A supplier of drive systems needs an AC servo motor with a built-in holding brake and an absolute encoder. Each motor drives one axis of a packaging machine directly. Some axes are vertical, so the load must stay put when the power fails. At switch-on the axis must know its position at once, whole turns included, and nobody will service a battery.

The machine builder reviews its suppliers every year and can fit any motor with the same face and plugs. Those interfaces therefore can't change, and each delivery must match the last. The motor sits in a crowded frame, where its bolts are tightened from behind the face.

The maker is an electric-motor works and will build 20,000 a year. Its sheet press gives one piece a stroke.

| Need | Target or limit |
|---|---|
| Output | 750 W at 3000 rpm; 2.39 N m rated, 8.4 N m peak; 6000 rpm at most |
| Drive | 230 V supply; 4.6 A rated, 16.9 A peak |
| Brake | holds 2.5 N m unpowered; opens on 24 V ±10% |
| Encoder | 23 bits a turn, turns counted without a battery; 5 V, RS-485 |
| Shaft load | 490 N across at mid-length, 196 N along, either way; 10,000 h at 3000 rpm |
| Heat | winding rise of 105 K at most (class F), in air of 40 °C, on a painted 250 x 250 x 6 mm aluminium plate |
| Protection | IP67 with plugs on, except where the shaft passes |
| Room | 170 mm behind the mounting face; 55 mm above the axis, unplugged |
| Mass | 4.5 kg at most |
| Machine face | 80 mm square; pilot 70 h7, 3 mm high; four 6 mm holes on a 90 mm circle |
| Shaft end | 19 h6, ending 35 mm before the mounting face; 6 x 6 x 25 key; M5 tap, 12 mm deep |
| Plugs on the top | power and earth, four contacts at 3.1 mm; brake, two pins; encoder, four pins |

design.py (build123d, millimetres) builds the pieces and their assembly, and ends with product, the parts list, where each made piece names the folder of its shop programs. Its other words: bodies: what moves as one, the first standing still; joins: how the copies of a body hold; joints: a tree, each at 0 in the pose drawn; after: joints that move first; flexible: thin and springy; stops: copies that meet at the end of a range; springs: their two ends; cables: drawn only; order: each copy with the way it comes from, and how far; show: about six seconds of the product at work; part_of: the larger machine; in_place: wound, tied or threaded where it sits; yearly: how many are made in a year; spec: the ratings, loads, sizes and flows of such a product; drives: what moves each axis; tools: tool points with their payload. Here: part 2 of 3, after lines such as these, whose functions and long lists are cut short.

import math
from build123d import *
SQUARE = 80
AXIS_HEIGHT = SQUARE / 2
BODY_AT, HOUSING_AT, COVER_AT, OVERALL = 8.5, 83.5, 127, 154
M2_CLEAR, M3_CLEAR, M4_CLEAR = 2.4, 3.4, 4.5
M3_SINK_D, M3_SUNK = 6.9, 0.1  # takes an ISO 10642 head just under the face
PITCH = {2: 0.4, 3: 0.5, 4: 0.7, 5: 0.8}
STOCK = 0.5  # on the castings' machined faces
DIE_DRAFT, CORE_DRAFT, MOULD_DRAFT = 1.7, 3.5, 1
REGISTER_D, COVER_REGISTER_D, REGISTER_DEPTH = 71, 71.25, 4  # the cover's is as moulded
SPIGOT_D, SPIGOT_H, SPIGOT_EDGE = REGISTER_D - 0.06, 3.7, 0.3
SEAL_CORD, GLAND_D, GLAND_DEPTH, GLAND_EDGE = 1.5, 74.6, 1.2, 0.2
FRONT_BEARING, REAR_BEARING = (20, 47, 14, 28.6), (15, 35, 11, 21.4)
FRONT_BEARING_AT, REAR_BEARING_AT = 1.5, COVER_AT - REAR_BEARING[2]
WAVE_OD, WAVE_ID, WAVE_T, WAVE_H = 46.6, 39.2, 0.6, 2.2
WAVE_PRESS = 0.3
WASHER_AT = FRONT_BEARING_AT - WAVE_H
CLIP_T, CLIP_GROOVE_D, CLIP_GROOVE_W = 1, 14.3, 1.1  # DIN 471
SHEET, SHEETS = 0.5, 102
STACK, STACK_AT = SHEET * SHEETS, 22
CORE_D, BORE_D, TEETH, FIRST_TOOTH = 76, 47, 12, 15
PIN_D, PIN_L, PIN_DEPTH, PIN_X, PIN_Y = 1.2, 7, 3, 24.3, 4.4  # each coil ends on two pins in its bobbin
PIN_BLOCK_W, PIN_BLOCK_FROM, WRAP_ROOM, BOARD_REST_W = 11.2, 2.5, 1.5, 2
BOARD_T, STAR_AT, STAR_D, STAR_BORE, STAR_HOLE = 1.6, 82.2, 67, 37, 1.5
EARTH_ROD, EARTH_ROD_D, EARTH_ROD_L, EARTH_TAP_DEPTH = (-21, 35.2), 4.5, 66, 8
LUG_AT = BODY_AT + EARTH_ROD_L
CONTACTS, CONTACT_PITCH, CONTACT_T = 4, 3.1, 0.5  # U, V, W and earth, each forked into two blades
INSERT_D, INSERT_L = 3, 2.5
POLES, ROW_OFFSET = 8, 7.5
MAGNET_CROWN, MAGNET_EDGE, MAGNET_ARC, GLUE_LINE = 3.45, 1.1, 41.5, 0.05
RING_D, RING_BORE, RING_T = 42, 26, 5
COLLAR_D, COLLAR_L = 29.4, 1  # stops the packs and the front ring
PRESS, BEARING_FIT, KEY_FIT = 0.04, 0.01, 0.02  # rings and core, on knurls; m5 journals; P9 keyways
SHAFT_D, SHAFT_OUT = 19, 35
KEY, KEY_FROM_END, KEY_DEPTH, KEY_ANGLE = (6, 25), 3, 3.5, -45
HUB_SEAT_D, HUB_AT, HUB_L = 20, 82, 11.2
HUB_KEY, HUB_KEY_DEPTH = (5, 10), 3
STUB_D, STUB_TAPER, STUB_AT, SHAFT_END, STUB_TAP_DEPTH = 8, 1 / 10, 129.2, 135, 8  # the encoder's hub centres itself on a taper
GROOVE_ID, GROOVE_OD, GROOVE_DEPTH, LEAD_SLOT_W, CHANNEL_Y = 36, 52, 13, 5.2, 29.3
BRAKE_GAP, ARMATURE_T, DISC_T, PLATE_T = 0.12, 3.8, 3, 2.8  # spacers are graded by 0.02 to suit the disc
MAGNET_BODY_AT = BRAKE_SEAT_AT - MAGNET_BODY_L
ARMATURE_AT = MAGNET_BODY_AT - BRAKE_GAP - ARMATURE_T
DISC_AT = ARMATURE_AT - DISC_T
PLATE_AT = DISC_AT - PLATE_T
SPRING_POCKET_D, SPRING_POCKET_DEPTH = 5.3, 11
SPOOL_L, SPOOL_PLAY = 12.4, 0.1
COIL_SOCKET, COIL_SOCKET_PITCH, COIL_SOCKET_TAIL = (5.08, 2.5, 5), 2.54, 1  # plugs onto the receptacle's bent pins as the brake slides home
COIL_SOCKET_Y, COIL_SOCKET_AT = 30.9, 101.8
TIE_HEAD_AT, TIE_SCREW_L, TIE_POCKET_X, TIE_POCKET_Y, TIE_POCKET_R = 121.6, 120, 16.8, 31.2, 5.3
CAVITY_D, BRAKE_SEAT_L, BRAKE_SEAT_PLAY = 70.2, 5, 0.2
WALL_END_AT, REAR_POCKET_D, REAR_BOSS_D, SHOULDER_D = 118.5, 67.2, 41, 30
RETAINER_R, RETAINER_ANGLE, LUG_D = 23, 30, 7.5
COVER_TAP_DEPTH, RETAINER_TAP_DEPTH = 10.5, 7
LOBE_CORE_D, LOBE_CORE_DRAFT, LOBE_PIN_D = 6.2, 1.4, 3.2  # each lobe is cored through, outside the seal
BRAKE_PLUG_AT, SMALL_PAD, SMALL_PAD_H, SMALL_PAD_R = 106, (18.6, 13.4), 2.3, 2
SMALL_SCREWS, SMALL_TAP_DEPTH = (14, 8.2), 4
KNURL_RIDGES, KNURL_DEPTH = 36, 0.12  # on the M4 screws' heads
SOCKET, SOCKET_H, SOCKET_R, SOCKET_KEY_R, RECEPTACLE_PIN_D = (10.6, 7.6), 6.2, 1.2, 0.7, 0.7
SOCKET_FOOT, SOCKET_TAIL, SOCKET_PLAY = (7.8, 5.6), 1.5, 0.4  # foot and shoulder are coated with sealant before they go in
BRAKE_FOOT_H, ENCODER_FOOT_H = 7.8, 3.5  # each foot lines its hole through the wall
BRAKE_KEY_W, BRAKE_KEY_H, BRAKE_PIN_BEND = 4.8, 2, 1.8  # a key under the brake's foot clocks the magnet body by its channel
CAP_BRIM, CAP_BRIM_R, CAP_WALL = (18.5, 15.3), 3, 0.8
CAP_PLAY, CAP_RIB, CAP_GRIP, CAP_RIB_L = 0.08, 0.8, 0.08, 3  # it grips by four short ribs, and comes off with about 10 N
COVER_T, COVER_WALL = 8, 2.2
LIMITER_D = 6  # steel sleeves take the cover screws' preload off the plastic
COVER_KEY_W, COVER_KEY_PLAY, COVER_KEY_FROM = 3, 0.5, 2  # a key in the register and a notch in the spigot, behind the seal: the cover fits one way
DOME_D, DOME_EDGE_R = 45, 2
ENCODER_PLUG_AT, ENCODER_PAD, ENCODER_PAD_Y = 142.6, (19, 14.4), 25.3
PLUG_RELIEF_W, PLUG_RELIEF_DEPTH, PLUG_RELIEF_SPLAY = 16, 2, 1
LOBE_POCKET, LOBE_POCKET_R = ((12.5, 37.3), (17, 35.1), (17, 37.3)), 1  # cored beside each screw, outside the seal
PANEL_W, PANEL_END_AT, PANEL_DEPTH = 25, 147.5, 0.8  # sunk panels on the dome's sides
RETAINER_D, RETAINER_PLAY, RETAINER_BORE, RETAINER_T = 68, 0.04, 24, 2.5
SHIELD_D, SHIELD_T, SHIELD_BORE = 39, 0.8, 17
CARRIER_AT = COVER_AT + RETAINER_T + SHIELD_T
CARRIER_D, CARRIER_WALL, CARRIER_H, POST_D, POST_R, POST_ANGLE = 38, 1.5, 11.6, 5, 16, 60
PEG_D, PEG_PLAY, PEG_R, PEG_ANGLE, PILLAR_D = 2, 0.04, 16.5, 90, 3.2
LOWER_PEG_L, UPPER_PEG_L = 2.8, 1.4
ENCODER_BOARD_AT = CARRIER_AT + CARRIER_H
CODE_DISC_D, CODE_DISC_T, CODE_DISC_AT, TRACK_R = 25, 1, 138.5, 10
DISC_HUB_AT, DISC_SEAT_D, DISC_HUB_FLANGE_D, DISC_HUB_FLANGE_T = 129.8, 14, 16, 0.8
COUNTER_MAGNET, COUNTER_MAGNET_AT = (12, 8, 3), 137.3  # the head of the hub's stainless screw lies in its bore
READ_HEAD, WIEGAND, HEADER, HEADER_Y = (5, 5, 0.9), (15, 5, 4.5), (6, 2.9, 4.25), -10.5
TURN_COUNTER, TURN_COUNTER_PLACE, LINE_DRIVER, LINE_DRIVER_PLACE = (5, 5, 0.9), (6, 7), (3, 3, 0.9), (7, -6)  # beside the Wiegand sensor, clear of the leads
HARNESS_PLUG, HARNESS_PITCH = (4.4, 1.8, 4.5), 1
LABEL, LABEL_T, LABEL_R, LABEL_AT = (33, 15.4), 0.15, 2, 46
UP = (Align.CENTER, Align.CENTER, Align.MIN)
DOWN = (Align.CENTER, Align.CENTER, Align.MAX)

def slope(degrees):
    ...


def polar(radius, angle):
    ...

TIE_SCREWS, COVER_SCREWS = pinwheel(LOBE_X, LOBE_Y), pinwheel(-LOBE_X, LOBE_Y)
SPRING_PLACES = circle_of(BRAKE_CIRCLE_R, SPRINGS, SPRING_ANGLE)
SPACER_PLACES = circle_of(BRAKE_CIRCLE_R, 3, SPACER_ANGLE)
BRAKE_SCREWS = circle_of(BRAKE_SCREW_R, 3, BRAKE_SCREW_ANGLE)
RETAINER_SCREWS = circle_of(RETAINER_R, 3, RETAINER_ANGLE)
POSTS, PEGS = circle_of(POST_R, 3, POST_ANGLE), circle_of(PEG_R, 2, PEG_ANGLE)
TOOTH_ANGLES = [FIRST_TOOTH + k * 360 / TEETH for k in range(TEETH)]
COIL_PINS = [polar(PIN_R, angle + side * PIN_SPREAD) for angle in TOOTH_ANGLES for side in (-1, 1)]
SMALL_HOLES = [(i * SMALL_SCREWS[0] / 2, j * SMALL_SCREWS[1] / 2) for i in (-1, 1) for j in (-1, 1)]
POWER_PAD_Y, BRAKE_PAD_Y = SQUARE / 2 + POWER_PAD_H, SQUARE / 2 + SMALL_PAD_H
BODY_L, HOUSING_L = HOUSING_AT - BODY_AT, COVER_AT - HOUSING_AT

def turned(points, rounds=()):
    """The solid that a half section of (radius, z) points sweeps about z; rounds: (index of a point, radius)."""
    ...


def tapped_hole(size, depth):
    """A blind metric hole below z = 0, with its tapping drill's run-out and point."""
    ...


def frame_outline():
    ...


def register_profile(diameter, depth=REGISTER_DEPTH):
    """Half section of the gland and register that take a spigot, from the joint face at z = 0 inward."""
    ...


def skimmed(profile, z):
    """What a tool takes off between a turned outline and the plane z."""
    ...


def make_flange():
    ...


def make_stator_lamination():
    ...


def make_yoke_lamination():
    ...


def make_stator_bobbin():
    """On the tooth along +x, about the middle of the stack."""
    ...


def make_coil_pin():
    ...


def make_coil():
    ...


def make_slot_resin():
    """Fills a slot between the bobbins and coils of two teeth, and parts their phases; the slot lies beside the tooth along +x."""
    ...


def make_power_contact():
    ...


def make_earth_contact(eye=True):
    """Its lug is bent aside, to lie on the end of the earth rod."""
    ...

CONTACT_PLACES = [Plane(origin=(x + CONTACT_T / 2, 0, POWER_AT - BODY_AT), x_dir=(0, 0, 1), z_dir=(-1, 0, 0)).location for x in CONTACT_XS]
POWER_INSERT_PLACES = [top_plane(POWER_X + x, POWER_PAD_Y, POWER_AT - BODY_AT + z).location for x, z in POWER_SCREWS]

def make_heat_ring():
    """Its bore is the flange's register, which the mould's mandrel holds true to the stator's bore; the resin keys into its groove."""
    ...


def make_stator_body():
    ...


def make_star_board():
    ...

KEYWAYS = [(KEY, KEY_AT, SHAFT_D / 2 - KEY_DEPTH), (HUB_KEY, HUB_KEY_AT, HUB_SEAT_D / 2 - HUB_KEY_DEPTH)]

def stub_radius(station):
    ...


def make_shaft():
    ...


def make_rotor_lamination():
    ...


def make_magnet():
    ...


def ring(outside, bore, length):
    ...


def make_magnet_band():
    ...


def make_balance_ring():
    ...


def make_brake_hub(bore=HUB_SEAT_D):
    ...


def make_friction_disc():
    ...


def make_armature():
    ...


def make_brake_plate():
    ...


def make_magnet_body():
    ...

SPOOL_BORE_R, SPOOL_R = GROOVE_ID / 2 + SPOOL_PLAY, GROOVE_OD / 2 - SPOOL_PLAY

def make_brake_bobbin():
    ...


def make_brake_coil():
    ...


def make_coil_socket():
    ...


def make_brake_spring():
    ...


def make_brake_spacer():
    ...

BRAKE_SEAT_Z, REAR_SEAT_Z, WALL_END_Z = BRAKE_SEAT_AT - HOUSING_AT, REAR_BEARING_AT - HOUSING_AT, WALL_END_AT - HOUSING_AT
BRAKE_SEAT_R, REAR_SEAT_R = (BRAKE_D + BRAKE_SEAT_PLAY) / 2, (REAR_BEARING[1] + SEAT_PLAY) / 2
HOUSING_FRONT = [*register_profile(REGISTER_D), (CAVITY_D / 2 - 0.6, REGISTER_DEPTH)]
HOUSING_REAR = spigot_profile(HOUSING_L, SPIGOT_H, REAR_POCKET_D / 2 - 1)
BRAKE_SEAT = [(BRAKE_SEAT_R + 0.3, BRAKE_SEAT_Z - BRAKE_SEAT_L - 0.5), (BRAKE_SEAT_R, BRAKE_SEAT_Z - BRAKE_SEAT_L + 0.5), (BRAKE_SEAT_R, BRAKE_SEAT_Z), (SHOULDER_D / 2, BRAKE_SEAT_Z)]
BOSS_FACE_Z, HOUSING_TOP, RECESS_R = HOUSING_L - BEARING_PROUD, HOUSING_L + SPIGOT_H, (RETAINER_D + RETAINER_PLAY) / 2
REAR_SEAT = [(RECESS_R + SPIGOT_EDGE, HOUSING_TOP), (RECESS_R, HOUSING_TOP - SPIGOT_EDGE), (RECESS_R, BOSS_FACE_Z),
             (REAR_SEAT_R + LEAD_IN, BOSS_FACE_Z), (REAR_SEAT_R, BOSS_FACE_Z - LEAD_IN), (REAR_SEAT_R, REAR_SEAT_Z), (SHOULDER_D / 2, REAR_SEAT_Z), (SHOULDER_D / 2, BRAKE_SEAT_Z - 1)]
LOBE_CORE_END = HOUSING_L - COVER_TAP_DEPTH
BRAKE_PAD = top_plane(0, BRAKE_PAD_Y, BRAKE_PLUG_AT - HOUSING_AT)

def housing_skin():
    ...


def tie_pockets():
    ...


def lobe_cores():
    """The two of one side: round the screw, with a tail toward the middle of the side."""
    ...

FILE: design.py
def housing_front_core():
    mouth, step, floor = -STOCK, BRAKE_SEAT_Z - BRAKE_SEAT_L, BRAKE_SEAT_Z - STOCK
    with BuildPart() as core:
        add(turned([(0, mouth), (CAVITY_D / 2, mouth), (CAVITY_D / 2 - (step - mouth) * slope(DIE_DRAFT), step), (BRAKE_SEAT_R - 0.35, step + 0.8),
                    (BRAKE_SEAT_R - 0.65, floor), (0, floor)], [(4, 0.8)]))
        with PolarLocations(0, 4):
            add(lobe_cores())
    return core.part


def housing_rear_core():
    face, end, seat = HOUSING_L + STOCK, HOUSING_TOP + STOCK, REAR_SEAT_R - STOCK
    with BuildPart() as core:
        with BuildSketch(Plane.XY.offset(face)) as pocket:
            Circle(REAR_POCKET_D / 2)
            Circle(REAR_BOSS_D / 2, mode=Mode.SUBTRACT)
            with Locations(*RETAINER_SCREWS):
                Circle(LUG_D / 2, mode=Mode.SUBTRACT)
            fillet([v for v in pocket.vertices() if abs(math.hypot(v.X, v.Y) - REAR_BOSS_D / 2) < 0.01 and abs(v.Y) > 0.01], 2)
        extrude(amount=WALL_END_Z - face, taper=CORE_DRAFT - 0.5)
        fillet(core.faces().sort_by(Axis.Z)[0].edges(), 0.8)
        add(turned([(0, REAR_SEAT_Z + STOCK), (seat - 0.45, REAR_SEAT_Z + STOCK), (seat + 0.2, face), (REAR_POCKET_D / 2, face), (REAR_POCKET_D / 2 + 0.2, end), (0, end)], [(1, 0.8)]))
        with BuildSketch(Plane.XY.offset(HOUSING_L + COVER_KEY_FROM - COVER_KEY_PLAY)):  # notch for the cover's key
            with Locations((0, -SPIGOT_D / 2)):
                Rectangle(COVER_KEY_W + COVER_KEY_PLAY, 5)
        extrude(amount=SPIGOT_H + STOCK - COVER_KEY_FROM + COVER_KEY_PLAY, taper=-CORE_DRAFT)
    return core.part


def lobe_pins():
    """Leads for the drills, from the rear; they meet the lobes' cores."""
    length = COVER_TAP_DEPTH + STOCK
    with BuildPart() as pins:
        with Locations(*[(x, y, LOBE_CORE_END) for x, y in TIE_SCREWS + COVER_SCREWS]):
            Cone(LOBE_PIN_D / 2 - length * slope(LOBE_CORE_DRAFT), LOBE_PIN_D / 2, length, align=UP)
    return pins.part


def socket_pocket(plane, foot):
    """Takes a receptacle's foot, and runs on into the room behind the wall."""
    with BuildPart() as pocket:
        for amount, taper in ((foot, -CORE_DRAFT), (-2 * SOCKET_TAIL, CORE_DRAFT)):
            with BuildSketch(plane.offset(-foot)):
                RectangleRounded(*(size + SOCKET_PLAY for size in SOCKET_FOOT), 1.5)
            extrude(amount=amount, taper=taper)
    return pocket.part


def brake_socket_pocket():
    return socket_pocket(BRAKE_PAD, BRAKE_FOOT_H)


def housing_casting():
    with BuildPart() as casting:
        add(housing_skin())
        for hollow in (tie_pockets(), housing_front_core(), housing_rear_core(), lobe_pins(), brake_socket_pocket()):
            add(hollow, mode=Mode.SUBTRACT)
    return casting.part


def make_brake_housing():
    with BuildPart() as housing:
        add(housing_casting())
        add(skimmed([(SQUARE * 0.7, 0), *HOUSING_FRONT], -2), mode=Mode.SUBTRACT)
        add(skimmed(HOUSING_REAR, HOUSING_TOP + 2), mode=Mode.SUBTRACT)
        add(turned([(0, BRAKE_SEAT[0][1]), *BRAKE_SEAT, (0, BRAKE_SEAT_Z)]), mode=Mode.SUBTRACT)
        add(turned([(0, HOUSING_TOP), *REAR_SEAT, (0, REAR_SEAT[-1][1])]), mode=Mode.SUBTRACT)
        with Locations(*TIE_SCREWS):
            Hole(M4_CLEAR / 2)
        with Locations(*[(x, y, HOUSING_L) for x, y in COVER_SCREWS]):
            Hole(4 / 2, COVER_TAP_DEPTH)  # M4, through to the core
        with Locations(*[(x, y, BOSS_FACE_Z) for x, y in RETAINER_SCREWS]):
            add(tapped_hole(3, RETAINER_TAP_DEPTH), mode=Mode.SUBTRACT)
        with Locations(*[(x, y, WALL_END_Z + 1) for x, y in BRAKE_SCREWS]):
            Hole(M3_CLEAR / 2, WALL_END_Z + 1 - BRAKE_SEAT_Z)
        with Locations(BRAKE_PAD), Locations(*SMALL_HOLES):
            add(tapped_hole(2, SMALL_TAP_DEPTH), mode=Mode.SUBTRACT)
    return housing.part


# ---------------------------------------------------------------- encoder
def make_retainer():
    with BuildPart() as retainer:
        add(ring(RETAINER_D, RETAINER_BORE, RETAINER_T))
        with Locations(*RETAINER_SCREWS):
            Hole(M3_CLEAR / 2)
        with Locations(*POSTS):
            Hole(2 / 2)  # M2, through
        with Locations(*PEGS):
            Hole(PEG_D / 2)  # H7
    return retainer.part


SHIELD_HOLES = [*((p, M2_CLEAR) for p in POSTS), *((p, PEG_D + 0.2) for p in PEGS), ((0, 0), SHIELD_BORE)]


def make_shield():
    with BuildPart() as shield:
        Cylinder(SHIELD_D / 2, SHIELD_T, align=UP)
        for place, size in SHIELD_HOLES:
            with Locations(place):
                Hole(size / 2)
    return shield.part


def disc_hub_outside():
    """The disc lies with its track's face against the flange."""
    r, flange, seat = DISC_SEAT_D / 2, DISC_HUB_FLANGE_D / 2, CODE_DISC_AT + CODE_DISC_T - DISC_HUB_AT
    return [(r - 0.3, 0), (r, 0.3), (r, seat), (flange, seat), (flange, seat + DISC_HUB_FLANGE_T)]


def disc_hub_inside():
    socket, floor, nest = SHAFT_END - DISC_HUB_AT + 0.5, COUNTER_MAGNET_AT - DISC_HUB_AT, COUNTER_MAGNET[0] / 2 + GLUE_LINE
    mouth, end = stub_radius(DISC_HUB_AT + 0.3), floor + COUNTER_MAGNET[2]
    return [(mouth + 0.3, 0), (mouth, 0.3), (stub_radius(DISC_HUB_AT + socket), socket), (M3_CLEAR / 2, socket), (M3_CLEAR / 2, floor),
            (nest, floor), (nest, end - 0.3), (nest + 0.3, end)]


def make_disc_hub():
    return turned(disc_hub_outside() + disc_hub_inside()[::-1])


def make_code_disc():
    return ring(CODE_DISC_D, DISC_SEAT_D + 2 * GLUE_LINE, CODE_DISC_T)


def make_carrier():
    lean = CARRIER_H * slope(MOULD_DRAFT)
    with BuildPart() as carrier:
        add(turned([(CARRIER_D / 2 - CARRIER_WALL - lean, 0), (CARRIER_D / 2 + lean, 0), (CARRIER_D / 2, CARRIER_H), (CARRIER_D / 2 - CARRIER_WALL, CARRIER_H)]))
        with Locations(*POSTS):
            Cone(POST_D / 2 + lean, POST_D / 2, CARRIER_H, align=UP)
            Cone(M2_CLEAR / 2, M2_CLEAR / 2 + lean, CARRIER_H, align=UP, mode=Mode.SUBTRACT)
        with Locations(*PEGS):
            Cone(PILLAR_D / 2 + lean, PILLAR_D / 2, CARRIER_H, align=UP)
            r, low, high = (PEG_D - PEG_PLAY) / 2, -LOWER_PEG_L, CARRIER_H + UPPER_PEG_L
            add(turned([(0, low), (r - 0.3, low), (r, low + 0.3), (r, high - 0.3), (r - 0.3, high), (0, high)]))
    return carrier.part


def make_encoder_board():
    with BuildPart() as board:
        Cylinder(CARRIER_D / 2, BOARD_T, align=UP)
        with Locations(*POSTS):
            Hole(2.2 / 2)
        with Locations(*PEGS):
            Hole(PEG_D / 2)
    return board.part


def make_read_head():
    with BuildPart() as chip:
        Box(*READ_HEAD, align=DOWN)
    return chip.part


def make_board_chip(size):
    with BuildPart() as chip:
        Box(*size, align=UP)
    return chip.part


def make_wiegand_sensor():
    length, wide, high = WIEGAND
    with BuildPart() as sensor:
        with Locations((0, 0, high / 2)):
            Cylinder(high / 2 - 0.3, length, rotation=(0, 90, 0))
        with GridLocations(length - 2, 0, 2, 1):
            Box(2, wide, high, align=UP)
    return sensor.part


def make_harness_socket():
    with BuildPart() as socket:
        Box(*HEADER, align=UP)
        with Locations((0, 0, 1)):
            Box(HARNESS_PLUG[0] - PRESS, *HARNESS_PLUG[1:], align=UP, mode=Mode.SUBTRACT)
            with Locations((0, HARNESS_PLUG[1] / 2)):
                Box(1, 0.6, HARNESS_PLUG[2], align=UP, mode=Mode.SUBTRACT)  # key
    return socket.part


def make_harness_plug():
    with BuildPart() as plug:
        Box(*HARNESS_PLUG, align=UP)
        with Locations((0, HARNESS_PLUG[1] / 2)):
            Box(1, 0.6, HARNESS_PLUG[2], align=UP)  # key
    return plug.part


# ---------------------------------------------------------------- encoder cover, receptacles, caps
COVER_L = OVERALL - COVER_AT
ENCODER_PAD_PLANE = Plane(origin=(0, ENCODER_PAD_Y, ENCODER_PLUG_AT - COVER_AT), x_dir=(0, 0, 1), z_dir=(0, 1, 0))
ENCODER_INSERT_PLACES = [ENCODER_PAD_PLANE.location * Pos(x, y) for x, y in SMALL_HOLES]
DOME_LEAN = (COVER_L - COVER_T) * slope(1.5)


def plug_relief(top=SQUARE / 2 + 1):
    """Room for the encoder plug in the back of the cover's plate."""
    with BuildPart() as relief:
        with BuildSketch(Plane(origin=(0, ENCODER_PAD_Y, COVER_T - PLUG_RELIEF_DEPTH + 0.2), x_dir=(0, 0, 1), z_dir=(0, 1, 0))):
            side = [(0, PLUG_RELIEF_W / 2 - PLUG_RELIEF_SPLAY), (PLUG_RELIEF_DEPTH - 0.2, PLUG_RELIEF_W / 2), (2 * PLUG_RELIEF_DEPTH, PLUG_RELIEF_W / 2)]
            Polygon(*[(x, -y) for x, y in side], *side[::-1], align=None)
        extrude(amount=top - ENCODER_PAD_Y, taper=-MOULD_DRAFT)
    return relief.part


def dome_panels():
    r, length = DOME_D / 2 - PANEL_DEPTH, PANEL_END_AT - COVER_AT - COVER_T
    with BuildPart() as panels:
        with Locations((0, 0, COVER_T)):
            Box(2 * DOME_D, PANEL_W, length, align=UP)
            Cone(r, r - length * slope(1.5), length, align=UP, mode=Mode.SUBTRACT)
    return panels.part


def cover_skin():
    with BuildPart() as skin:
        with BuildSketch():
            add(frame_outline())
        extrude(amount=COVER_T)
        draft(skin.faces() - skin.faces().filter_by(Plane.XY), Plane.XY, MOULD_DRAFT)
        add(turned([(0, COVER_T), (DOME_D / 2, COVER_T), (DOME_D / 2 - DOME_LEAN, COVER_L), (0, COVER_L)], [(2, DOME_EDGE_R)]))
        with BuildSketch(ENCODER_PAD_PLANE):
            RectangleRounded(*ENCODER_PAD, SMALL_PAD_R)
        extrude(amount=-6, taper=-MOULD_DRAFT)
        add(plug_relief(), mode=Mode.SUBTRACT)
        add(dome_panels(), mode=Mode.SUBTRACT)
    return skin.part


def lobe_pockets(depth):
    with BuildPart() as pair:
        for deep in (0, depth):
            with BuildSketch(Plane.XY.offset(deep)):
                Polygon(*LOBE_POCKET, align=None)
                offset(amount=LOBE_POCKET_R - deep * slope(MOULD_DRAFT))
        loft()
        mirror(about=Plane.YZ)
    with BuildPart() as pockets:
        with PolarLocations(0, 4):
            add(pair.part)
    return pockets.part


def cover_core():
    tray, dome = COVER_T - COVER_WALL, DOME_D / 2 - COVER_WALL
    backing = COVER_T - PLUG_RELIEF_DEPTH - COVER_WALL + 0.2
    with BuildPart() as core:
        add(turned([(0, 0), *register_profile(COVER_REGISTER_D), (COVER_REGISTER_D / 2 - 0.1, tray), (dome + 0.05, tray), (dome - DOME_LEAN, COVER_L - COVER_WALL), (0, COVER_L - COVER_WALL)],
                   [(6, 0.8), (7, 1), (8, 0.8)]))
        with BuildSketch(Plane.XY.offset(backing)):  # the wall that closes the plug's relief
            with Locations((0, dome + 1)):
                Rectangle(PLUG_RELIEF_W + 2 * COVER_WALL, SQUARE / 4, align=(Align.CENTER, Align.MIN))
        extrude(amount=tray - backing + 1, taper=-MOULD_DRAFT, mode=Mode.SUBTRACT)
        with BuildSketch(Plane.XY.offset(COVER_KEY_FROM)):  # key
            with Locations((0, -RETAINER_D / 2 - COVER_KEY_PLAY / 2)):
                Rectangle(COVER_KEY_W, COVER_WALL, align=(Align.CENTER, Align.MAX))
        extrude(amount=tray - COVER_KEY_FROM + 1, taper=-MOULD_DRAFT, mode=Mode.SUBTRACT)
        with Locations(*COVER_SCREWS):
            Cylinder((LIMITER_D - PRESS) / 2, COVER_T, align=UP)
        with Locations(*TIE_SCREWS):  # cored over the tie screws' heads
            Cone(2.8, 2.7, tray, align=UP)
        add(lobe_pockets(tray))
    return core.part


def encoder_socket_pocket():
    return socket_pocket(ENCODER_PAD_PLANE, ENCODER_FOOT_H)


def make_encoder_cover():
    with BuildPart() as cover:
        add(cover_skin())
        add(cover_core(), mode=Mode.SUBTRACT)
        add(encoder_socket_pocket(), mode=Mode.SUBTRACT)
        with Locations(*ENCODER_INSERT_PLACES):
            Hole(INSERT_D / 2, INSERT_L)
    return cover.part


def socket_shape(grow, high):
    """The keyed shroud of a small receptacle, grown on all sides."""
    length, wide = (size + 2 * grow for size in SOCKET)
    with BuildPart() as shape:
        with BuildSketch():
            RectangleRounded(length, wide, SOCKET_R + grow)
            with Locations((length / 2 + 0.25, 0), (-length / 2 - 0.25, 0), (0, wide / 2 + 0.25), (0, -wide / 2 - 0.25)):
                Circle(SOCKET_KEY_R, mode=Mode.SUBTRACT)
        extrude(amount=high, taper=MOULD_DRAFT)
    return shape.part


def receptacle(pins, foot, tail):
    with BuildPart() as part:
        add(socket_shape(0, SOCKET_H))
        with BuildSketch(Plane.XY.offset(1)):
            RectangleRounded(SOCKET[0] - 2.4, SOCKET[1] - 2.4, 0.6)
        extrude(amount=SOCKET_H, mode=Mode.SUBTRACT)
        with BuildSketch():
            RectangleRounded(*SOCKET_FOOT, 1.5)
        extrude(amount=-foot)
        with Locations(*[(x, y, -foot - tail) for x, y in pins]):
            Cylinder(RECEPTACLE_PIN_D / 2, foot + tail + SOCKET_H - 1.2, align=UP)
    return part.part


BRAKE_PINS = [(side * COIL_SOCKET_PITCH / 2, 0) for side in (-1, 1)]
ENCODER_PINS = [(1.5, (k - 1.5) * HARNESS_PITCH) for k in range(4)]


def make_brake_receptacle():
    """Its pins leave the key at the rear, and are bent toward the front."""
    low = BRAKE_PAD_Y - COIL_SOCKET_Y
    with BuildPart() as part:
        add(receptacle(BRAKE_PINS, BRAKE_FOOT_H, 0))
        with BuildSketch(Plane.XY.offset(-BRAKE_FOOT_H)):
            RectangleRounded(BRAKE_KEY_W, SOCKET_FOOT[1], 1)
        extrude(amount=-BRAKE_KEY_H)
        with Locations(*[(x, -BRAKE_PIN_BEND, -low) for x, _ in BRAKE_PINS]):
            Box(0.8, 0.8, 0.8)
            Cylinder(RECEPTACLE_PIN_D / 2, low - BRAKE_FOOT_H, align=UP)
            Cylinder(RECEPTACLE_PIN_D / 2, BRAKE_PIN_BEND + SOCKET_FOOT[1] / 2 - 0.2, rotation=(-90, 0, 0), align=UP)
    return part.part


def make_encoder_receptacle():
    return receptacle(ENCODER_PINS, ENCODER_FOOT_H, SOCKET_TAIL)


def cap_room():
    """Clear of the receptacle but for four ribs under the crown, which begin with a ramp."""
    start, ramp = SOCKET_H - CAP_RIB_L, SOCKET_H - CAP_RIB_L + 1
    rib = [(2 * CAP_PLAY, start), (2 * CAP_PLAY, SOCKET_H), (-CAP_GRIP, SOCKET_H), (-CAP_GRIP, ramp)]
    with BuildPart() as room:
        add(socket_shape(CAP_PLAY, SOCKET_H))
        with BuildSketch(Plane.YZ.offset(-SOCKET[0] / 4), Plane.YZ.offset(SOCKET[0] / 4)):
            Polygon(*[(SOCKET[1] / 2 - z * slope(MOULD_DRAFT) + proud, z) for proud, z in rib], align=None)
            mirror(about=Plane.YZ)
        extrude(amount=CAP_RIB / 2, both=True, mode=Mode.SUBTRACT)
    return room.part


def make_shipping_cap():
    with BuildPart() as cap:
        with BuildSketch():
            RectangleRounded(*CAP_BRIM, CAP_BRIM_R)
        extrude(amount=CAP_WALL)
        add(socket_shape(CAP_PLAY + CAP_WALL, SOCKET_H + CAP_WALL))
        add(cap_room(), mode=Mode.SUBTRACT)
    return cap.part


def make_label():
    with BuildPart() as label:
        with BuildSketch():
            RectangleRounded(*LABEL, LABEL_R)
        extrude(amount=LABEL_T)
    return label.part


# ---------------------------------------------------------------- standard parts
def make_bearing_inner(size):
    bore, _, wide, inner = size
    return ring(inner, bore, wide)


def make_bearing_outer(size):
    _, outside, wide, inner = size
    r, land, seal = outside / 2, outside / 2 - (outside - inner) / 6, inner / 2 + 0.1
    return turned([(seal, 0.3), (land, 0.3), (land, 0), (r, 0), (r, wide), (land, wide), (land, wide - 0.3), (seal, wide - 0.3)])


def make_wave_washer():
    wave = (WAVE_H + WAVE_PRESS - WAVE_T) / 2
    rims = [Edge.make_spline([(*polar(d / 2, a), wave + wave * math.cos(math.radians(3 * a))) for a in range(0, 360, 10)], periodic=True) for d in (WAVE_ID, WAVE_OD)]
    with BuildPart() as washer:
        extrude(Face.make_surface_from_curves(*rims), amount=WAVE_T, dir=(0, 0, 1))
    return washer.part


def make_circlip():
    inner, lug, band, gap, lug_w, hole = CLIP_GROOVE_D / 2, 3.6, 2.2, 3.3, 3.4, 1.7
    across = (gap + lug_w) / 2
    down = math.sqrt((inner + lug - hole) ** 2 - across**2)
    with BuildPart() as clip:
        with BuildSketch():
            with Locations((0, 0.2 * band)):
                Circle(inner + 0.8 * band)
            with Locations((-across, -0.6 * inner), (across, -0.6 * inner)):
                Rectangle(lug_w, inner + lug, align=(Align.CENTER, Align.MAX))
            Circle(inner + lug, mode=Mode.INTERSECT)
            Circle(inner, mode=Mode.SUBTRACT)
            Rectangle(gap, inner + 2 * lug, align=(Align.CENTER, Align.MAX), mode=Mode.SUBTRACT)
            with Locations((-across, -down), (across, -down)):
                Circle(hole / 2, mode=Mode.SUBTRACT)
        extrude(amount=CLIP_T)
    return clip.part


def make_key(size):
    wide, length = size
    with BuildPart() as key:
        with BuildSketch():
            SlotOverall(length, wide)
        extrude(amount=wide)
        chamfer(key.faces().filter_by(Plane.XY).edges(), 0.3)
    return key.part


def make_o_ring():
    with BuildPart() as seal:
        Torus((REGISTER_D + SEAL_CORD) / 2, SEAL_CORD / 2)
    return seal.part


# Half section of each head from the shank outward, and its key
SCREW_HEADS = {
    ("ISO4762", 4): ([(2, 0), (3.5, 0), (3.5, 3.6), (3.15, 4)], 3),
    ("ISO4762", 3): ([(1.5, 0), (2.75, 0), (2.75, 2.7), (2.5, 3)], 2.5),
    ("ISO4762", 2): ([(1, 0), (1.9, 0), (1.9, 1.8), (1.7, 2)], 1.5),
    ("ISO7380", 3): ([(1.5, 0), (2.85, 0), (2.85, 0.3), (2.3, 1.1), (1.3, 1.65)], 2),
    ("ISO10642", 3): ([(1.5, -1.86), (3.36, 0)], 2),
}


def make_screw(standard, size, length, knurled=False):
    r, tip, (head, key) = size / 2, 0.12 * size, SCREW_HEADS[standard, size]
    top = head[-1][1]
    with BuildPart() as screw:
        add(turned([(0, -length), (r - tip, -length), (r, tip - length), *head, (0, top)]))
        with BuildSketch(Plane.XY.offset(top)):
            RegularPolygon(key / 2, 6, major_radius=False)
        extrude(amount=-0.6 * key, mode=Mode.SUBTRACT)
        if knurled:
            with PolarLocations(head[1][0], KNURL_RIDGES, 180 / KNURL_RIDGES), Locations((0, 0, 0.5)):
                Box(KNURL_DEPTH * math.sqrt(2), KNURL_DEPTH * math.sqrt(2), top, rotation=(0, 0, 45), align=UP, mode=Mode.SUBTRACT)
    return screw.part


def make_insert():
    with BuildPart() as insert:
        Cylinder(INSERT_D / 2, INSERT_L, align=DOWN)
        Hole(2 / 2)
    return insert.part


def make_limiter():
    return ring(LIMITER_D, M4_CLEAR, COVER_T)


def make_counter_magnet():
    with BuildPart() as magnet:
        add(ring(*COUNTER_MAGNET))
        chamfer(magnet.edges().filter_by(GeomType.CIRCLE), 0.2)
    return magnet.part


def make_earth_rod():
    with BuildPart() as rod:
        Cylinder(EARTH_ROD_D / 2, EARTH_ROD_L, align=UP)
        chamfer(rod.edges().filter_by(GeomType.CIRCLE), 0.2)
        with Locations(Rot(180, 0, 0), Pos(0, 0, EARTH_ROD_L)):
            add(tapped_hole(3, EARTH_TAP_DEPTH), mode=Mode.SUBTRACT)
    return rod.part


# ---------------------------------------------------------------- places
MOTOR = Plane(origin=(0, 0, AXIS_HEIGHT), x_dir=(0, 1, 0), z_dir=(1, 0, 0)).location
FLIP = Rot(180, 0, 0)


def at(station, turn=0, place=(0, 0)):
    return MOTOR * Pos(*place, station) * Rot(0, 0, turn)


def spot(x, y, station):
    return [station, x, AXIS_HEIGHT + y]


def key_place(keyway):
    _, middle, floor = keyway
    return at(middle, KEY_ANGLE) * Plane(origin=(floor, 0, 0), x_dir=(0, 0, 1), z_dir=(1, 0, 0)).location


def label_place(side):
    return Plane(origin=(LABEL_AT, side * SQUARE / 2, AXIS_HEIGHT), x_dir=(1, 0, 0), z_dir=(0, side, 0)).location


if __name__ == "__main__":
    stator_sheet, yoke_sheet, rotor_sheet = make_stator_lamination(), make_yoke_lamination(), make_rotor_lamination()
    bobbin, coil, magnet, limiter = make_stator_bobbin(), make_coil(), make_magnet(), make_limiter()
    contact, insert, balance_ring, o_ring, cap, label = make_power_contact(), make_insert(), make_balance_ring(), make_o_ring(), make_shipping_cap(), make_label()
    spring, spacer, coil_pin, slot_resin = make_brake_spring(), make_brake_spacer(), make_coil_pin(), make_slot_resin()
    tie_screw, cover_screw, brake_screw = make_screw("ISO4762", 4, TIE_SCREW_L, True), make_screw("ISO4762", 4, 16, True), make_screw("ISO4762", 3, 12)
    plate_screw, retainer_screw, board_screw = make_screw("ISO10642", 3, 16), make_screw("ISO7380", 3, 8), make_screw("ISO4762", 2, 16)
    brake_pad, encoder_pad = at(HOUSING_AT) * BRAKE_PAD.location, at(COVER_AT) * ENCODER_PAD_PLANE.location
    board_back, spool_at = ENCODER_BOARD_AT + BOARD_T, MAGNET_BODY_AT + GROOVE_DEPTH - SPOOL_L
    assembly = Compound(children=[
        at(0) * make_flange(),  # Flange-1
        at(BODY_AT) * make_stator_body(),  # Stator body-1
        at(HOUSING_AT) * make_brake_housing(),  # Brake housing-1
        at(COVER_AT) * make_encoder_cover(),  # Encoder cover-1
        *[at(station) * o_ring for station in (BODY_AT + GLAND_DEPTH / 2, HOUSING_AT + GLAND_DEPTH / 2, COVER_AT + GLAND_DEPTH / 2)],  # O-ring
        *[at(TIE_HEAD_AT, 0, p) * tie_screw for p in TIE_SCREWS],  # Tie screw

        *[at(COVER_AT, 0, p) * limiter for p in COVER_SCREWS],  # Compression limiter
        *[at(COVER_AT + COVER_T, 0, p) * cover_screw for p in COVER_SCREWS],  # Cover screw
        *[at(STACK_AT + k * SHEET, FIRST_TOOTH) * stator_sheet for k in range(SHEETS)],  # Stator lamination
        *[at(STACK_AT + k * SHEET, FIRST_TOOTH) * yoke_sheet for k in range(SHEETS)],  # Yoke lamination
        *[at(STACK_AT + STACK / 2, a) * bobbin for a in TOOTH_ANGLES],  # Stator bobbin
        *[at(STACK_AT + STACK / 2, a) * coil for a in TOOTH_ANGLES],  # Stator coil
        *[at(STAR_AT - WRAP_ROOM - PIN_DEPTH, 0, p) * coil_pin for p in COIL_PINS],  # Coil pin
        *[at(STACK_AT, a) * slot_resin for a in TOOTH_ANGLES],  # Slot resin
        at(BODY_AT) * make_heat_ring(),  # Heat ring-1
        *[at(BODY_AT) * place * contact for place in CONTACT_PLACES[:-1]],  # Power contact
        at(BODY_AT) * CONTACT_PLACES[-1] * make_earth_contact(),  # Earth contact-1
        at(BODY_AT, 0, EARTH_ROD) * make_earth_rod(),  # Earth rod-1
        at(LUG_AT + CONTACT_T, 0, EARTH_ROD) * make_screw("ISO7380", 3, 6),  # Lug screw-1
        at(M3_SUNK, 0, EARTH_ROD) * FLIP * make_screw("ISO10642", 3, 14),  # Earth screw-1
        *[at(BODY_AT) * place * insert for place in POWER_INSERT_PLACES],  # Thread insert
        *[at(COVER_AT) * place * insert for place in ENCODER_INSERT_PLACES],  # Thread insert
        at(STAR_AT) * make_star_board(),  # Star board-1
        at(0, KEY_ANGLE) * make_shaft(),  # Shaft-1
        key_place(KEYWAYS[0]) * make_key(KEY),  # Output key-1
        key_place(KEYWAYS[1]) * make_key(HUB_KEY),  # Hub key-1
        *[at(STACK_AT + k * SHEET) * rotor_sheet for k in range(SHEETS // 2)],  # Rotor lamination
        *[at(STACK_AT + (k + 1) * SHEET, ROW_OFFSET) * FLIP * rotor_sheet for k in range(SHEETS // 2, SHEETS)],  # Rotor lamination
        *[at(STACK_AT + (row + 0.5) * STACK / 2, row * ROW_OFFSET + k * 360 / POLES) * magnet for row in (0, 1) for k in range(POLES)],  # Rotor magnet
        at(STACK_AT) * make_magnet_band(),  # Magnet band-1
        *[at(station) * balance_ring for station in (STACK_AT - COLLAR_L - RING_T, STACK_AT + STACK)],  # Balance ring
        at(WASHER_AT) * make_wave_washer(),  # Wave washer-1
        at(FRONT_BEARING_AT) * make_bearing_inner(FRONT_BEARING),  # Front bearing inner ring-1
        at(FRONT_BEARING_AT) * make_bearing_outer(FRONT_BEARING),  # Front bearing outer ring-1
        at(REAR_BEARING_AT) * make_bearing_inner(REAR_BEARING),  # Rear bearing inner ring-1
        at(REAR_BEARING_AT) * make_bearing_outer(REAR_BEARING),  # Rear bearing outer ring-1
        at(COVER_AT) * make_circlip(),  # Circlip-1
        at(HUB_AT, KEY_ANGLE) * make_brake_hub(),  # Brake hub-1
        at(DISC_AT, KEY_ANGLE) * make_friction_disc(),  # Friction disc-1
        at(PLATE_AT) * make_brake_plate(),  # Brake plate-1
        at(ARMATURE_AT) * make_armature(),  # Armature-1
        at(MAGNET_BODY_AT) * make_magnet_body(),  # Magnet body-1
        at(spool_at) * make_brake_bobbin(),  # Brake bobbin-1
        at(spool_at) * make_brake_coil(),  # Brake coil-1
        at(COIL_SOCKET_AT, 0, (0, COIL_SOCKET_Y)) * make_coil_socket(),  # Coil socket-1
        *[at(ARMATURE_AT + ARMATURE_T, 0, p) * spring for p in SPRING_PLACES],  # Brake spring
        *[at(DISC_AT, 0, p) * spacer for p in SPACER_PLACES],  # Brake spacer
        *[at(PLATE_AT + M3_SUNK, 0, p) * FLIP * plate_screw for p in SPACER_PLACES],  # Plate screw
        *[at(WALL_END_AT, 0, p) * brake_screw for p in BRAKE_SCREWS],  # Brake screw
        brake_pad * make_brake_receptacle(),  # Brake receptacle-1
        at(COVER_AT) * make_retainer(),  # Retainer-1
        at(COVER_AT + RETAINER_T) * make_shield(),  # Shield-1
        *[at(COVER_AT + RETAINER_T, 0, p) * retainer_screw for p in RETAINER_SCREWS],  # Retainer screw
        at(DISC_HUB_AT) * make_disc_hub(),  # Disc hub-1
        at(CODE_DISC_AT) * make_code_disc(),  # Code disc-1
        at(COUNTER_MAGNET_AT) * make_screw("ISO4762", 3, 8),  # Hub screw-1
        at(COUNTER_MAGNET_AT) * make_counter_magnet(),  # Counter magnet-1
        at(CARRIER_AT) * make_carrier(),  # Carrier-1
        at(ENCODER_BOARD_AT) * make_encoder_board(),  # Encoder board-1
        at(ENCODER_BOARD_AT, 0, (TRACK_R, 0)) * make_read_head(),  # Read head-1
        at(board_back) * make_wiegand_sensor(),  # Wiegand sensor-1
        at(board_back, 0, TURN_COUNTER_PLACE) * make_board_chip(TURN_COUNTER),  # Turn counter-1
        at(board_back, 0, LINE_DRIVER_PLACE) * make_board_chip(LINE_DRIVER),  # Line driver-1
        at(board_back, 0, (0, HEADER_Y)) * make_harness_socket(),  # Harness socket-1
        at(board_back + 1, 0, (0, HEADER_Y)) * make_harness_plug(),  # Harness plug-1
        *[at(board_back, 0, p) * board_screw for p in POSTS],  # Board screw
        encoder_pad * make_encoder_receptacle(),  # Encoder receptacle-1
        *[pad * cap for pad in (brake_pad, encoder_pad)],  # Shipping cap
        *[label_place(side) * label for side in (-1, 1)],  # Label
    ])


def copies(name, first, last=None):
    return [f"{name}-{k}" for k in (range(1, first + 1) if last is None else range(first, last + 1))]


def made(folder, material, finish):
    return {"folder": folder, "material": material, "finish": finish}


def bought(name, material, finish, grams):
    return {"bought": name, "material": material, "finish": finish, "grams": grams}


def put(names, way, travel):
    return {"put": [names] if isinstance(names, str) else names, "from": way, "travel": travel}


def wire(d, colour, *points):
    return {"d": d, "finish": f"{colour} plastic", "through": [["frame", *point] for point in points]}


FRONT, REAR, ABOVE, BELOW = [-1, 0, 0], [1, 0, 0], [0, 0, 1], [0, 0, -1]
KEY_WAY = [0, *polar(1, KEY_ANGLE)]
STATOR_SHEETS, YOKE_SHEETS, ROTOR_SHEETS = (copies(f"{name} lamination", SHEETS) for name in ("Stator", "Yoke", "Rotor"))
BOBBINS, COILS, MAGNETS = copies("Stator bobbin", TEETH), copies("Stator coil", TEETH), copies("Rotor magnet", 2 * POLES)
ROTOR_PACKS = ROTOR_SHEETS[:SHEETS // 2], ROTOR_SHEETS[SHEETS // 2:]
PINS, POWER_CONTACTS, POWER_INSERTS = copies("Coil pin", 2 * TEETH), copies("Power contact", CONTACTS - 1), copies("Thread insert", 3)
SLOT_RESIN = copies("Slot resin", TEETH)
MOULDED_IN = [*STATOR_SHEETS, *YOKE_SHEETS, *BOBBINS, *COILS, *SLOT_RESIN, *PINS, *POWER_CONTACTS, *POWER_INSERTS,
              "Star board-1", "Heat ring-1", "Earth contact-1", "Earth rod-1", "Lug screw-1"]
REAR_RINGS = ["Rear bearing inner ring-1", "Rear bearing outer ring-1"]
BRAKE_LEAD_D, LOOP_AT, LOOP_R = 0.6, OVERALL - COVER_WALL - 0.9, 14.5

product = {
    "name": "AC servo motor, 750 W, with holding brake and absolute encoder",
    "yearly": 20000,
    "part_of": "servo axis of a machine, fed and fused by its servo drive",
    "pieces": {
        "Flange": made("flange", "aluminium A380", "#d6d4cc matt aluminium"),
        "Stator body": made("stator_body", "bakelite", "#232124 glossy plastic"),
        "Heat ring": made("heat_ring", "aluminium 6063-T6", "aluminium"),
        "Brake housing": made("brake_housing", "aluminium A380", "#dedbd6 matt aluminium"),
        "Encoder cover": made("encoder_cover", "PBT-GF30 V0", "#2c2c30 plastic"),
        "Stator lamination": made("stator_lamination", "electrical steel M400-50A", "grey steel"),
        "Yoke lamination": made("yoke_lamination", "electrical steel M400-50A", "grey steel"),
        "Stator bobbin": made("stator_bobbin", "PPS-GF40", "#c9b48a plastic"),  # bears class F heat
        "Power contact": made("power_contact", "brass C260", "gold"),
        "Earth contact": made("earth_contact", "brass C260", "gold"),
        "Star board": made("star_board", "FR4", "green"),
        "Shaft": made("shaft", "steel C45", "bright steel"),
        "Rotor lamination": made("rotor_lamination", "electrical steel M400-50A", "grey steel"),
        "Balance ring": made("balance_ring", "brass C360", "brass"),
        "Brake hub": made("brake_hub", "sintered steel", "grey steel"),
        "Friction disc": made("friction_disc", "bakelite", "#5a4030 plastic"),
        "Brake plate": made("brake_plate", "mild steel S235", "zinc steel"),
        "Armature": made("armature", "mild steel S235", "zinc steel"),
        "Magnet body": made("magnet_body", "sintered steel", "grey steel"),
        "Brake bobbin": made("brake_bobbin", "PBT-GF30 V0", "#e8e2cf plastic"),
        "Brake spring": made("brake_spring", "spring steel", "bright steel"),
        "Brake spacer": made("brake_spacer", "stainless steel 303", "stainless steel"),
        "Retainer": made("retainer", "mild steel S235", "zinc steel"),
        "Shield": made("shield", "steel DC01", "zinc steel"),
        "Disc hub": made("disc_hub", "aluminium 6061-T6", "aluminium"),
        "Carrier": made("carrier", "PBT-GF30 V0", "black plastic"),
        "Encoder board": made("encoder_board", "FR4", "green"),
        "Shipping cap": {**made("shipping_cap", "PP", "clear"), "flexible": True},  # its thin walls spring over the receptacle
        "Label": made("label", "PET", "#a9a9ad plastic"),
        "Stator coil": bought("enamelled copper winding wire 0.75 mm, grade 2, class F, 40 turns", "copper", "copper", 21),
        "Coil pin": bought("barbed bobbin terminal pin 1.2 x 7, tinned copper", "copper", "tinned", 0.07),
        "Slot resin": bought("filled epoxy impregnating resin, class F, trickled in and cured", "epoxy", "#8a5a24 plastic", 0.7),
        "Rotor magnet": bought("sintered NdFeB arc magnet N48SH, 25.2 x 14.5 x 3.45", "NdFeB", "nickel", 7.6),
        "Magnet band": bought("glass-fibre banding tape, resin impregnated, 0.2 mm", "glass fibre", "#d9cf9a plastic", 2.6),
        "Brake coil": bought("enamelled copper winding wire 0.224 mm, 1060 turns, 65 ohm, 24 V 9 W", "copper", "copper", 52),
        "Coil socket": bought("pin header, female 1x2, 2.54 mm pitch, 5 mm high, 100 V 3 A", "PPS", "black plastic", 0.1),
        "Front bearing inner ring": {"bought": "BEARING 6204"},
        "Front bearing outer ring": {"bought": "BEARING 6204"},
        "Rear bearing inner ring": {"bought": "BEARING 6202"},
        "Rear bearing outer ring": {"bought": "BEARING 6202"},
        "Wave washer": {**bought("wave spring washer for bearing 6204, 46.6 x 39.2 x 0.6, free 3.3, 90 N at 2.2", "spring steel", "bright steel", 2.3), "flexible": True},
        "Circlip": bought("shaft circlip DIN 471 15 x 1, groove 14.3 x 1.1", "spring steel", "blackened spring steel", 0.7),
        "Output key": bought("parallel key DIN6885 A 6 x 6 x 25, steel C45", "steel C45", "bright steel", 6.7),
        "Hub key": bought("parallel key DIN6885 A 5 x 5 x 10, steel C45", "steel C45", "bright steel", 1.7),
        "O-ring": {"bought": "ORING 71x1.5", "material": "rubber NBR"},
        "Tie screw": {**bought("long socket head cap screw M4 x 120, class 10.9", "steel", "#77736e steel", 12.6),
                      "threads": [{"male": True, "d": 4, "pitch": PITCH[4], "from": [0, 0, 20 - TIE_SCREW_L], "to": [0, 0, -TIE_SCREW_L]}]},
        "Cover screw": {"bought": "ISO4762 M4x16", "finish": "#77736e steel"},
        "Brake screw": {"bought": "ISO4762 M3x12"},
        "Plate screw": {"bought": "ISO10642 M3x16"},
        "Retainer screw": {"bought": "ISO7380 M3x8"},
        "Earth screw": {"bought": "ISO10642 M3x14", "finish": "zinc steel"},
        "Lug screw": {"bought": "ISO7380 M3x6", "finish": "zinc steel"},
        "Hub screw": {"bought": "ISO4762 M3x8", "finish": "stainless steel"},
        "Board screw": {"bought": "ISO4762 M2x16"},
        "Thread insert": {"bought": "INSERT M2x2.5", "finish": "#77777c nickel"},
        "Earth rod": {**bought("round brass standoff 4.5 x 66, straight knurl, tapped M3 at both ends", "brass", "brass", 7.8),
                      "threads": [{"male": False, "d": 3, "pitch": PITCH[3], "from": [0, 0, end], "to": [0, 0, abs(end - EARTH_TAP_DEPTH)]} for end in (0, EARTH_ROD_L)]},
        "Counter magnet": bought("ring magnet 12 x 8 x 3, magnetised across, neodymium N35SH", "NdFeB", "nickel", 1.4),
        "Compression limiter": bought("split compression limiter M4, 6 x 4.5 x 8, 6.25 before fitting", "steel", "zinc steel", 0.8),
        "Code disc": bought("glass code disc 25 x 14.1 x 1, reflective absolute track, 23 bit with interpolation", "glass", "chrome", 0.8),
        "Read head": bought("reflective optical absolute encoder chip with LED, QFN 5 x 5, 3.3 V, to 105 C", "epoxy", "black plastic", 0.1),
        "Wiegand sensor": bought("Wiegand pulse wire sensor, surface mount, 15 x 5 x 4.5, to 105 C", "copper", "copper", 0.9),
        "Turn counter": bought("turn counter chip powered by Wiegand pulses, with non-volatile memory, QFN 5 x 5, to 105 C", "epoxy", "black plastic", 0.1),
        "Line driver": bought("RS-485 transceiver chip, half duplex, DFN 3 x 3, to 105 C", "epoxy", "black plastic", 0.02),
        "Harness socket": bought("wire-to-board header, 4 ways, 1 mm pitch, keyed, 50 V 1 A", "PA6", "#efe8d2 plastic", 0.1),
        "Harness plug": bought("wire-to-board plug, 4 ways, 1 mm pitch, keyed, 50 V 1 A", "PA6", "white plastic", 0.1),
        "Brake receptacle": bought("brake receptacle, 2 right-angle pins, keyed, IP67, 100 V 2 A", "PBT-GF30", "#30323c plastic", 0.9),
        "Encoder receptacle": bought("encoder receptacle, 4 pins, keyed, IP67, 100 V 1 A", "PBT-GF30", "#30323c plastic", 0.9),
    },
    "bodies": {
        "frame": [],
        "rotor": ["Shaft-1", "Output key-1", "Hub key-1", *ROTOR_SHEETS, *MAGNETS, "Magnet band-1", *copies("Balance ring", 2), "Front bearing inner ring-1",
                  "Rear bearing inner ring-1", "Circlip-1", "Brake hub-1", "Friction disc-1", "Disc hub-1", "Code disc-1", "Hub screw-1", "Counter magnet-1"],
        # The friction disc also floats along its hub by half the gap when the brake is open
        "armature": ["Armature-1"],
    },
    "joins": [
        *[[a, b, "glue"] for stack in (STATOR_SHEETS, YOKE_SHEETS, *ROTOR_PACKS) for a, b in zip(stack, stack[1:])],  # bonding varnish
        *[[a, b, "press"] for a, b in zip(STATOR_SHEETS, YOKE_SHEETS)],  # the teeth key into the yoke, and the resin locks them
        *[[name, "Stator body-1", "overmould"] for name in MOULDED_IN],
        *[[name, coil, "glue"] for name, coil in zip(SLOT_RESIN, COILS)],
        *[["Earth rod-1", name, "press"] for name in YOKE_SHEETS],
        *[[name, "Encoder cover-1", "overmould"] for name in copies("Thread insert", 4, 7)],
        *[[name, "Encoder cover-1", "press"] for name in copies("Compression limiter", 4)],
        *[[coil, bobbin, "linked"] for coil, bobbin in zip(COILS, BOBBINS)],
        *[[pin, BOBBINS[k // 2], "press"] for k, pin in enumerate(PINS)],
        *[[pin, COILS[k // 2], "solder"] for k, pin in enumerate(PINS)],
        *[[name, "Star board-1", "solder"] for name in PINS + POWER_CONTACTS],
        *[[name, "Shaft-1", "press"] for name in (*ROTOR_SHEETS, *copies("Balance ring", 2), "Brake hub-1", "Output key-1", "Hub key-1",
                                                  "Front bearing inner ring-1", "Rear bearing inner ring-1")],
        *[[name, ROTOR_SHEETS[SHEETS // 4 + k // POLES * SHEETS // 2], "glue"] for k, name in enumerate(MAGNETS)],
        *[["Magnet band-1", name, "glue"] for name in MAGNETS],
        ["Circlip-1", "Shaft-1", "snap"],
        ["Brake coil-1", "Brake bobbin-1", "linked"],
        *[[name, "Magnet body-1", "glue"] for name in ("Brake bobbin-1", "Coil socket-1")],  # potted, with the leads between them
        ["Code disc-1", "Disc hub-1", "glue"],  # all glue in the encoder is bought to bear 105 C, like its chips
        # Thread-locking compound that a key can undo, as the shaft reverses and the armature knocks
        ["Hub screw-1", "Shaft-1", "glue"],
        ["Earth screw-1", "Earth rod-1", "glue"],
        *[[name, "Flange-1", "glue"] for name in copies("Tie screw", 4)],
        *[[name, "Magnet body-1", "glue"] for name in copies("Plate screw", 3) + copies("Brake screw", 3)],
        *[[name, "Brake housing-1", "glue"] for name in copies("Retainer screw", 3) + copies("Cover screw", 4)],
        *[[name, "Retainer-1", "glue"] for name in copies("Board screw", 3)],
        ["Counter magnet-1", "Disc hub-1", "glue"],
        *[[name, "Encoder board-1", "solder"] for name in ("Read head-1", "Wiegand sensor-1", "Turn counter-1", "Line driver-1", "Harness socket-1")],
        ["Harness plug-1", "Harness socket-1", "press"],
        ["Brake receptacle-1", "Brake housing-1", "glue"],
        ["Encoder receptacle-1", "Encoder cover-1", "glue"],
        ["Shipping cap-1", "Brake receptacle-1", "press"],
        ["Shipping cap-2", "Encoder receptacle-1", "press"],
        *[[name, "Stator body-1", "glue"] for name in copies("Label", 2)],
    ],
    "joints": [
        {"name": "shaft", "type": "hinge", "on": "frame", "moves": "rotor", "at": spot(0, 0, 0), "axis": FRONT, "after": {"brake": BRAKE_GAP}},
        {"name": "brake", "type": "slide", "on": "frame", "moves": "armature", "at": spot(0, 0, ARMATURE_AT), "axis": REAR, "range": [0, BRAKE_GAP]},
    ],
    "stops": [
        {"joint": "brake", "at": 0, "between": ["Armature-1", "Friction disc-1"]},
        {"joint": "brake", "at": BRAKE_GAP, "between": ["Armature-1", "Magnet body-1"]},
    ],
    "springs": [{"copy": f"Brake spring-{k + 1}", "from": ["armature", spot(x, y, ARMATURE_AT + ARMATURE_T)], "to": ["frame", spot(x, y, MAGNET_BODY_AT + SPRING_POCKET_DEPTH)]}
                for k, (x, y) in enumerate(SPRING_PLACES)],
    "drives": [{"joint": "shaft", "by": [COILS[0], MAGNETS[0]], "rated": 2.39, "peak": 8.4, "speed": 3000 * 6, "brake": True}],  # all coils and magnets drive; rated speed, of 6000 rpm at most
    "tools": [{"on": "Shaft-1", "at": spot(0, 0, -SHAFT_OUT / 2), "payload_kg": 50}],
    # Power: 200 V three-phase from the servo drive, 4.6 A rated and 16.9 A peak; contacts 1 to 3, soldered in the star board; coil pins, coils.
    # Earth: earth contact, screwed to the earth rod, which is pressed through every yoke sheet; earth screw to the flange; tie screws to the housing.
    # Brake: 24 V 0.37 A from the drive's brake output; brake receptacle, coil socket, two leads, coil.
    # Encoder: 5 V 0.23 A from the drive, and an RS-485 pair; encoder receptacle, four leads in a service loop, keyed plug, encoder board, where a TVS array guards the pair.
    # Its pins 1 to 4 count from the far side, at the receptacle and the plug alike: 5 V red, ground black, B blue, A white.
    # The stop button, in the cabinet, cuts the drive's torque and the 24 V, so that the springs close the brake.
    "cables": [
        *[wire(BRAKE_LEAD_D, "yellow", [spot(x, COIL_SOCKET_Y, COIL_SOCKET_AT - COIL_SOCKET_TAIL), FRONT], [spot(x, GROOVE_OD / 2 + 2.2, MAGNET_BODY_AT + 1), BELOW],
               [spot(x, SPOOL_R - 0.4 + BRAKE_LEAD_D / 2, COIL_SOCKET_AT - COIL_SOCKET_TAIL), REAR]) for x, _ in BRAKE_PINS],
        *[wire(0.7, colour, [spot(x, HEADER_Y, ENCODER_BOARD_AT + BOARD_T + 1 + HARNESS_PLUG[2]), REAR], [spot(-5, -LOOP_R - x + 2, LOOP_AT), [0, -1, 0]],
               [spot(-LOOP_R - x, -3, LOOP_AT), ABOVE], [spot(-8, 7 + x, LOOP_AT), [0, 1, 0]], [spot(x, 15, ENCODER_PLUG_AT + along + 1), ABOVE],
               [spot(x, ENCODER_PAD_Y - ENCODER_FOOT_H - SOCKET_TAIL, ENCODER_PLUG_AT + along), ABOVE])
          for (along, x), colour in zip(ENCODER_PINS, ("white", "blue", "black", "red"))],
    ],
    "order": [
        put("Flange-1", REAR, 20),
        put("Wave washer-1", REAR, 30),
        {"group": "rotor", "steps": [
            {"put": ["Shaft-1"]},
            put("Balance ring-1", FRONT, 65),
            *[{"group": f"pack {k}", "steps": [{"put": pack[:1]}, *[put(name, REAR, 5) for name in pack[1:]]]} for k, pack in enumerate(ROTOR_PACKS, 1)],
            *[put(f"@pack {k}", REAR, 115) for k in (1, 2)],  # on two pins of the press, through the stacking holes, home to the collar
            put("Balance ring-2", REAR, 70),
            *[put(name, [0, *polar(1, k // POLES * ROW_OFFSET + k * 360 / POLES)], 10) for k, name in enumerate(MAGNETS)],
            {"put": ["Magnet band-1"], "in_place": "wound"},
            put("Hub key-1", KEY_WAY, 20),
            put("Brake hub-1", REAR, 55),
            put(["Front bearing inner ring-1", "Front bearing outer ring-1"], FRONT, 55),
        ]},
        put("@rotor", REAR, 55),  # from here until the tie screws are tight, a collet of the jig holds the output shaft true to the pilot
        put("O-ring-1", REAR, 130),
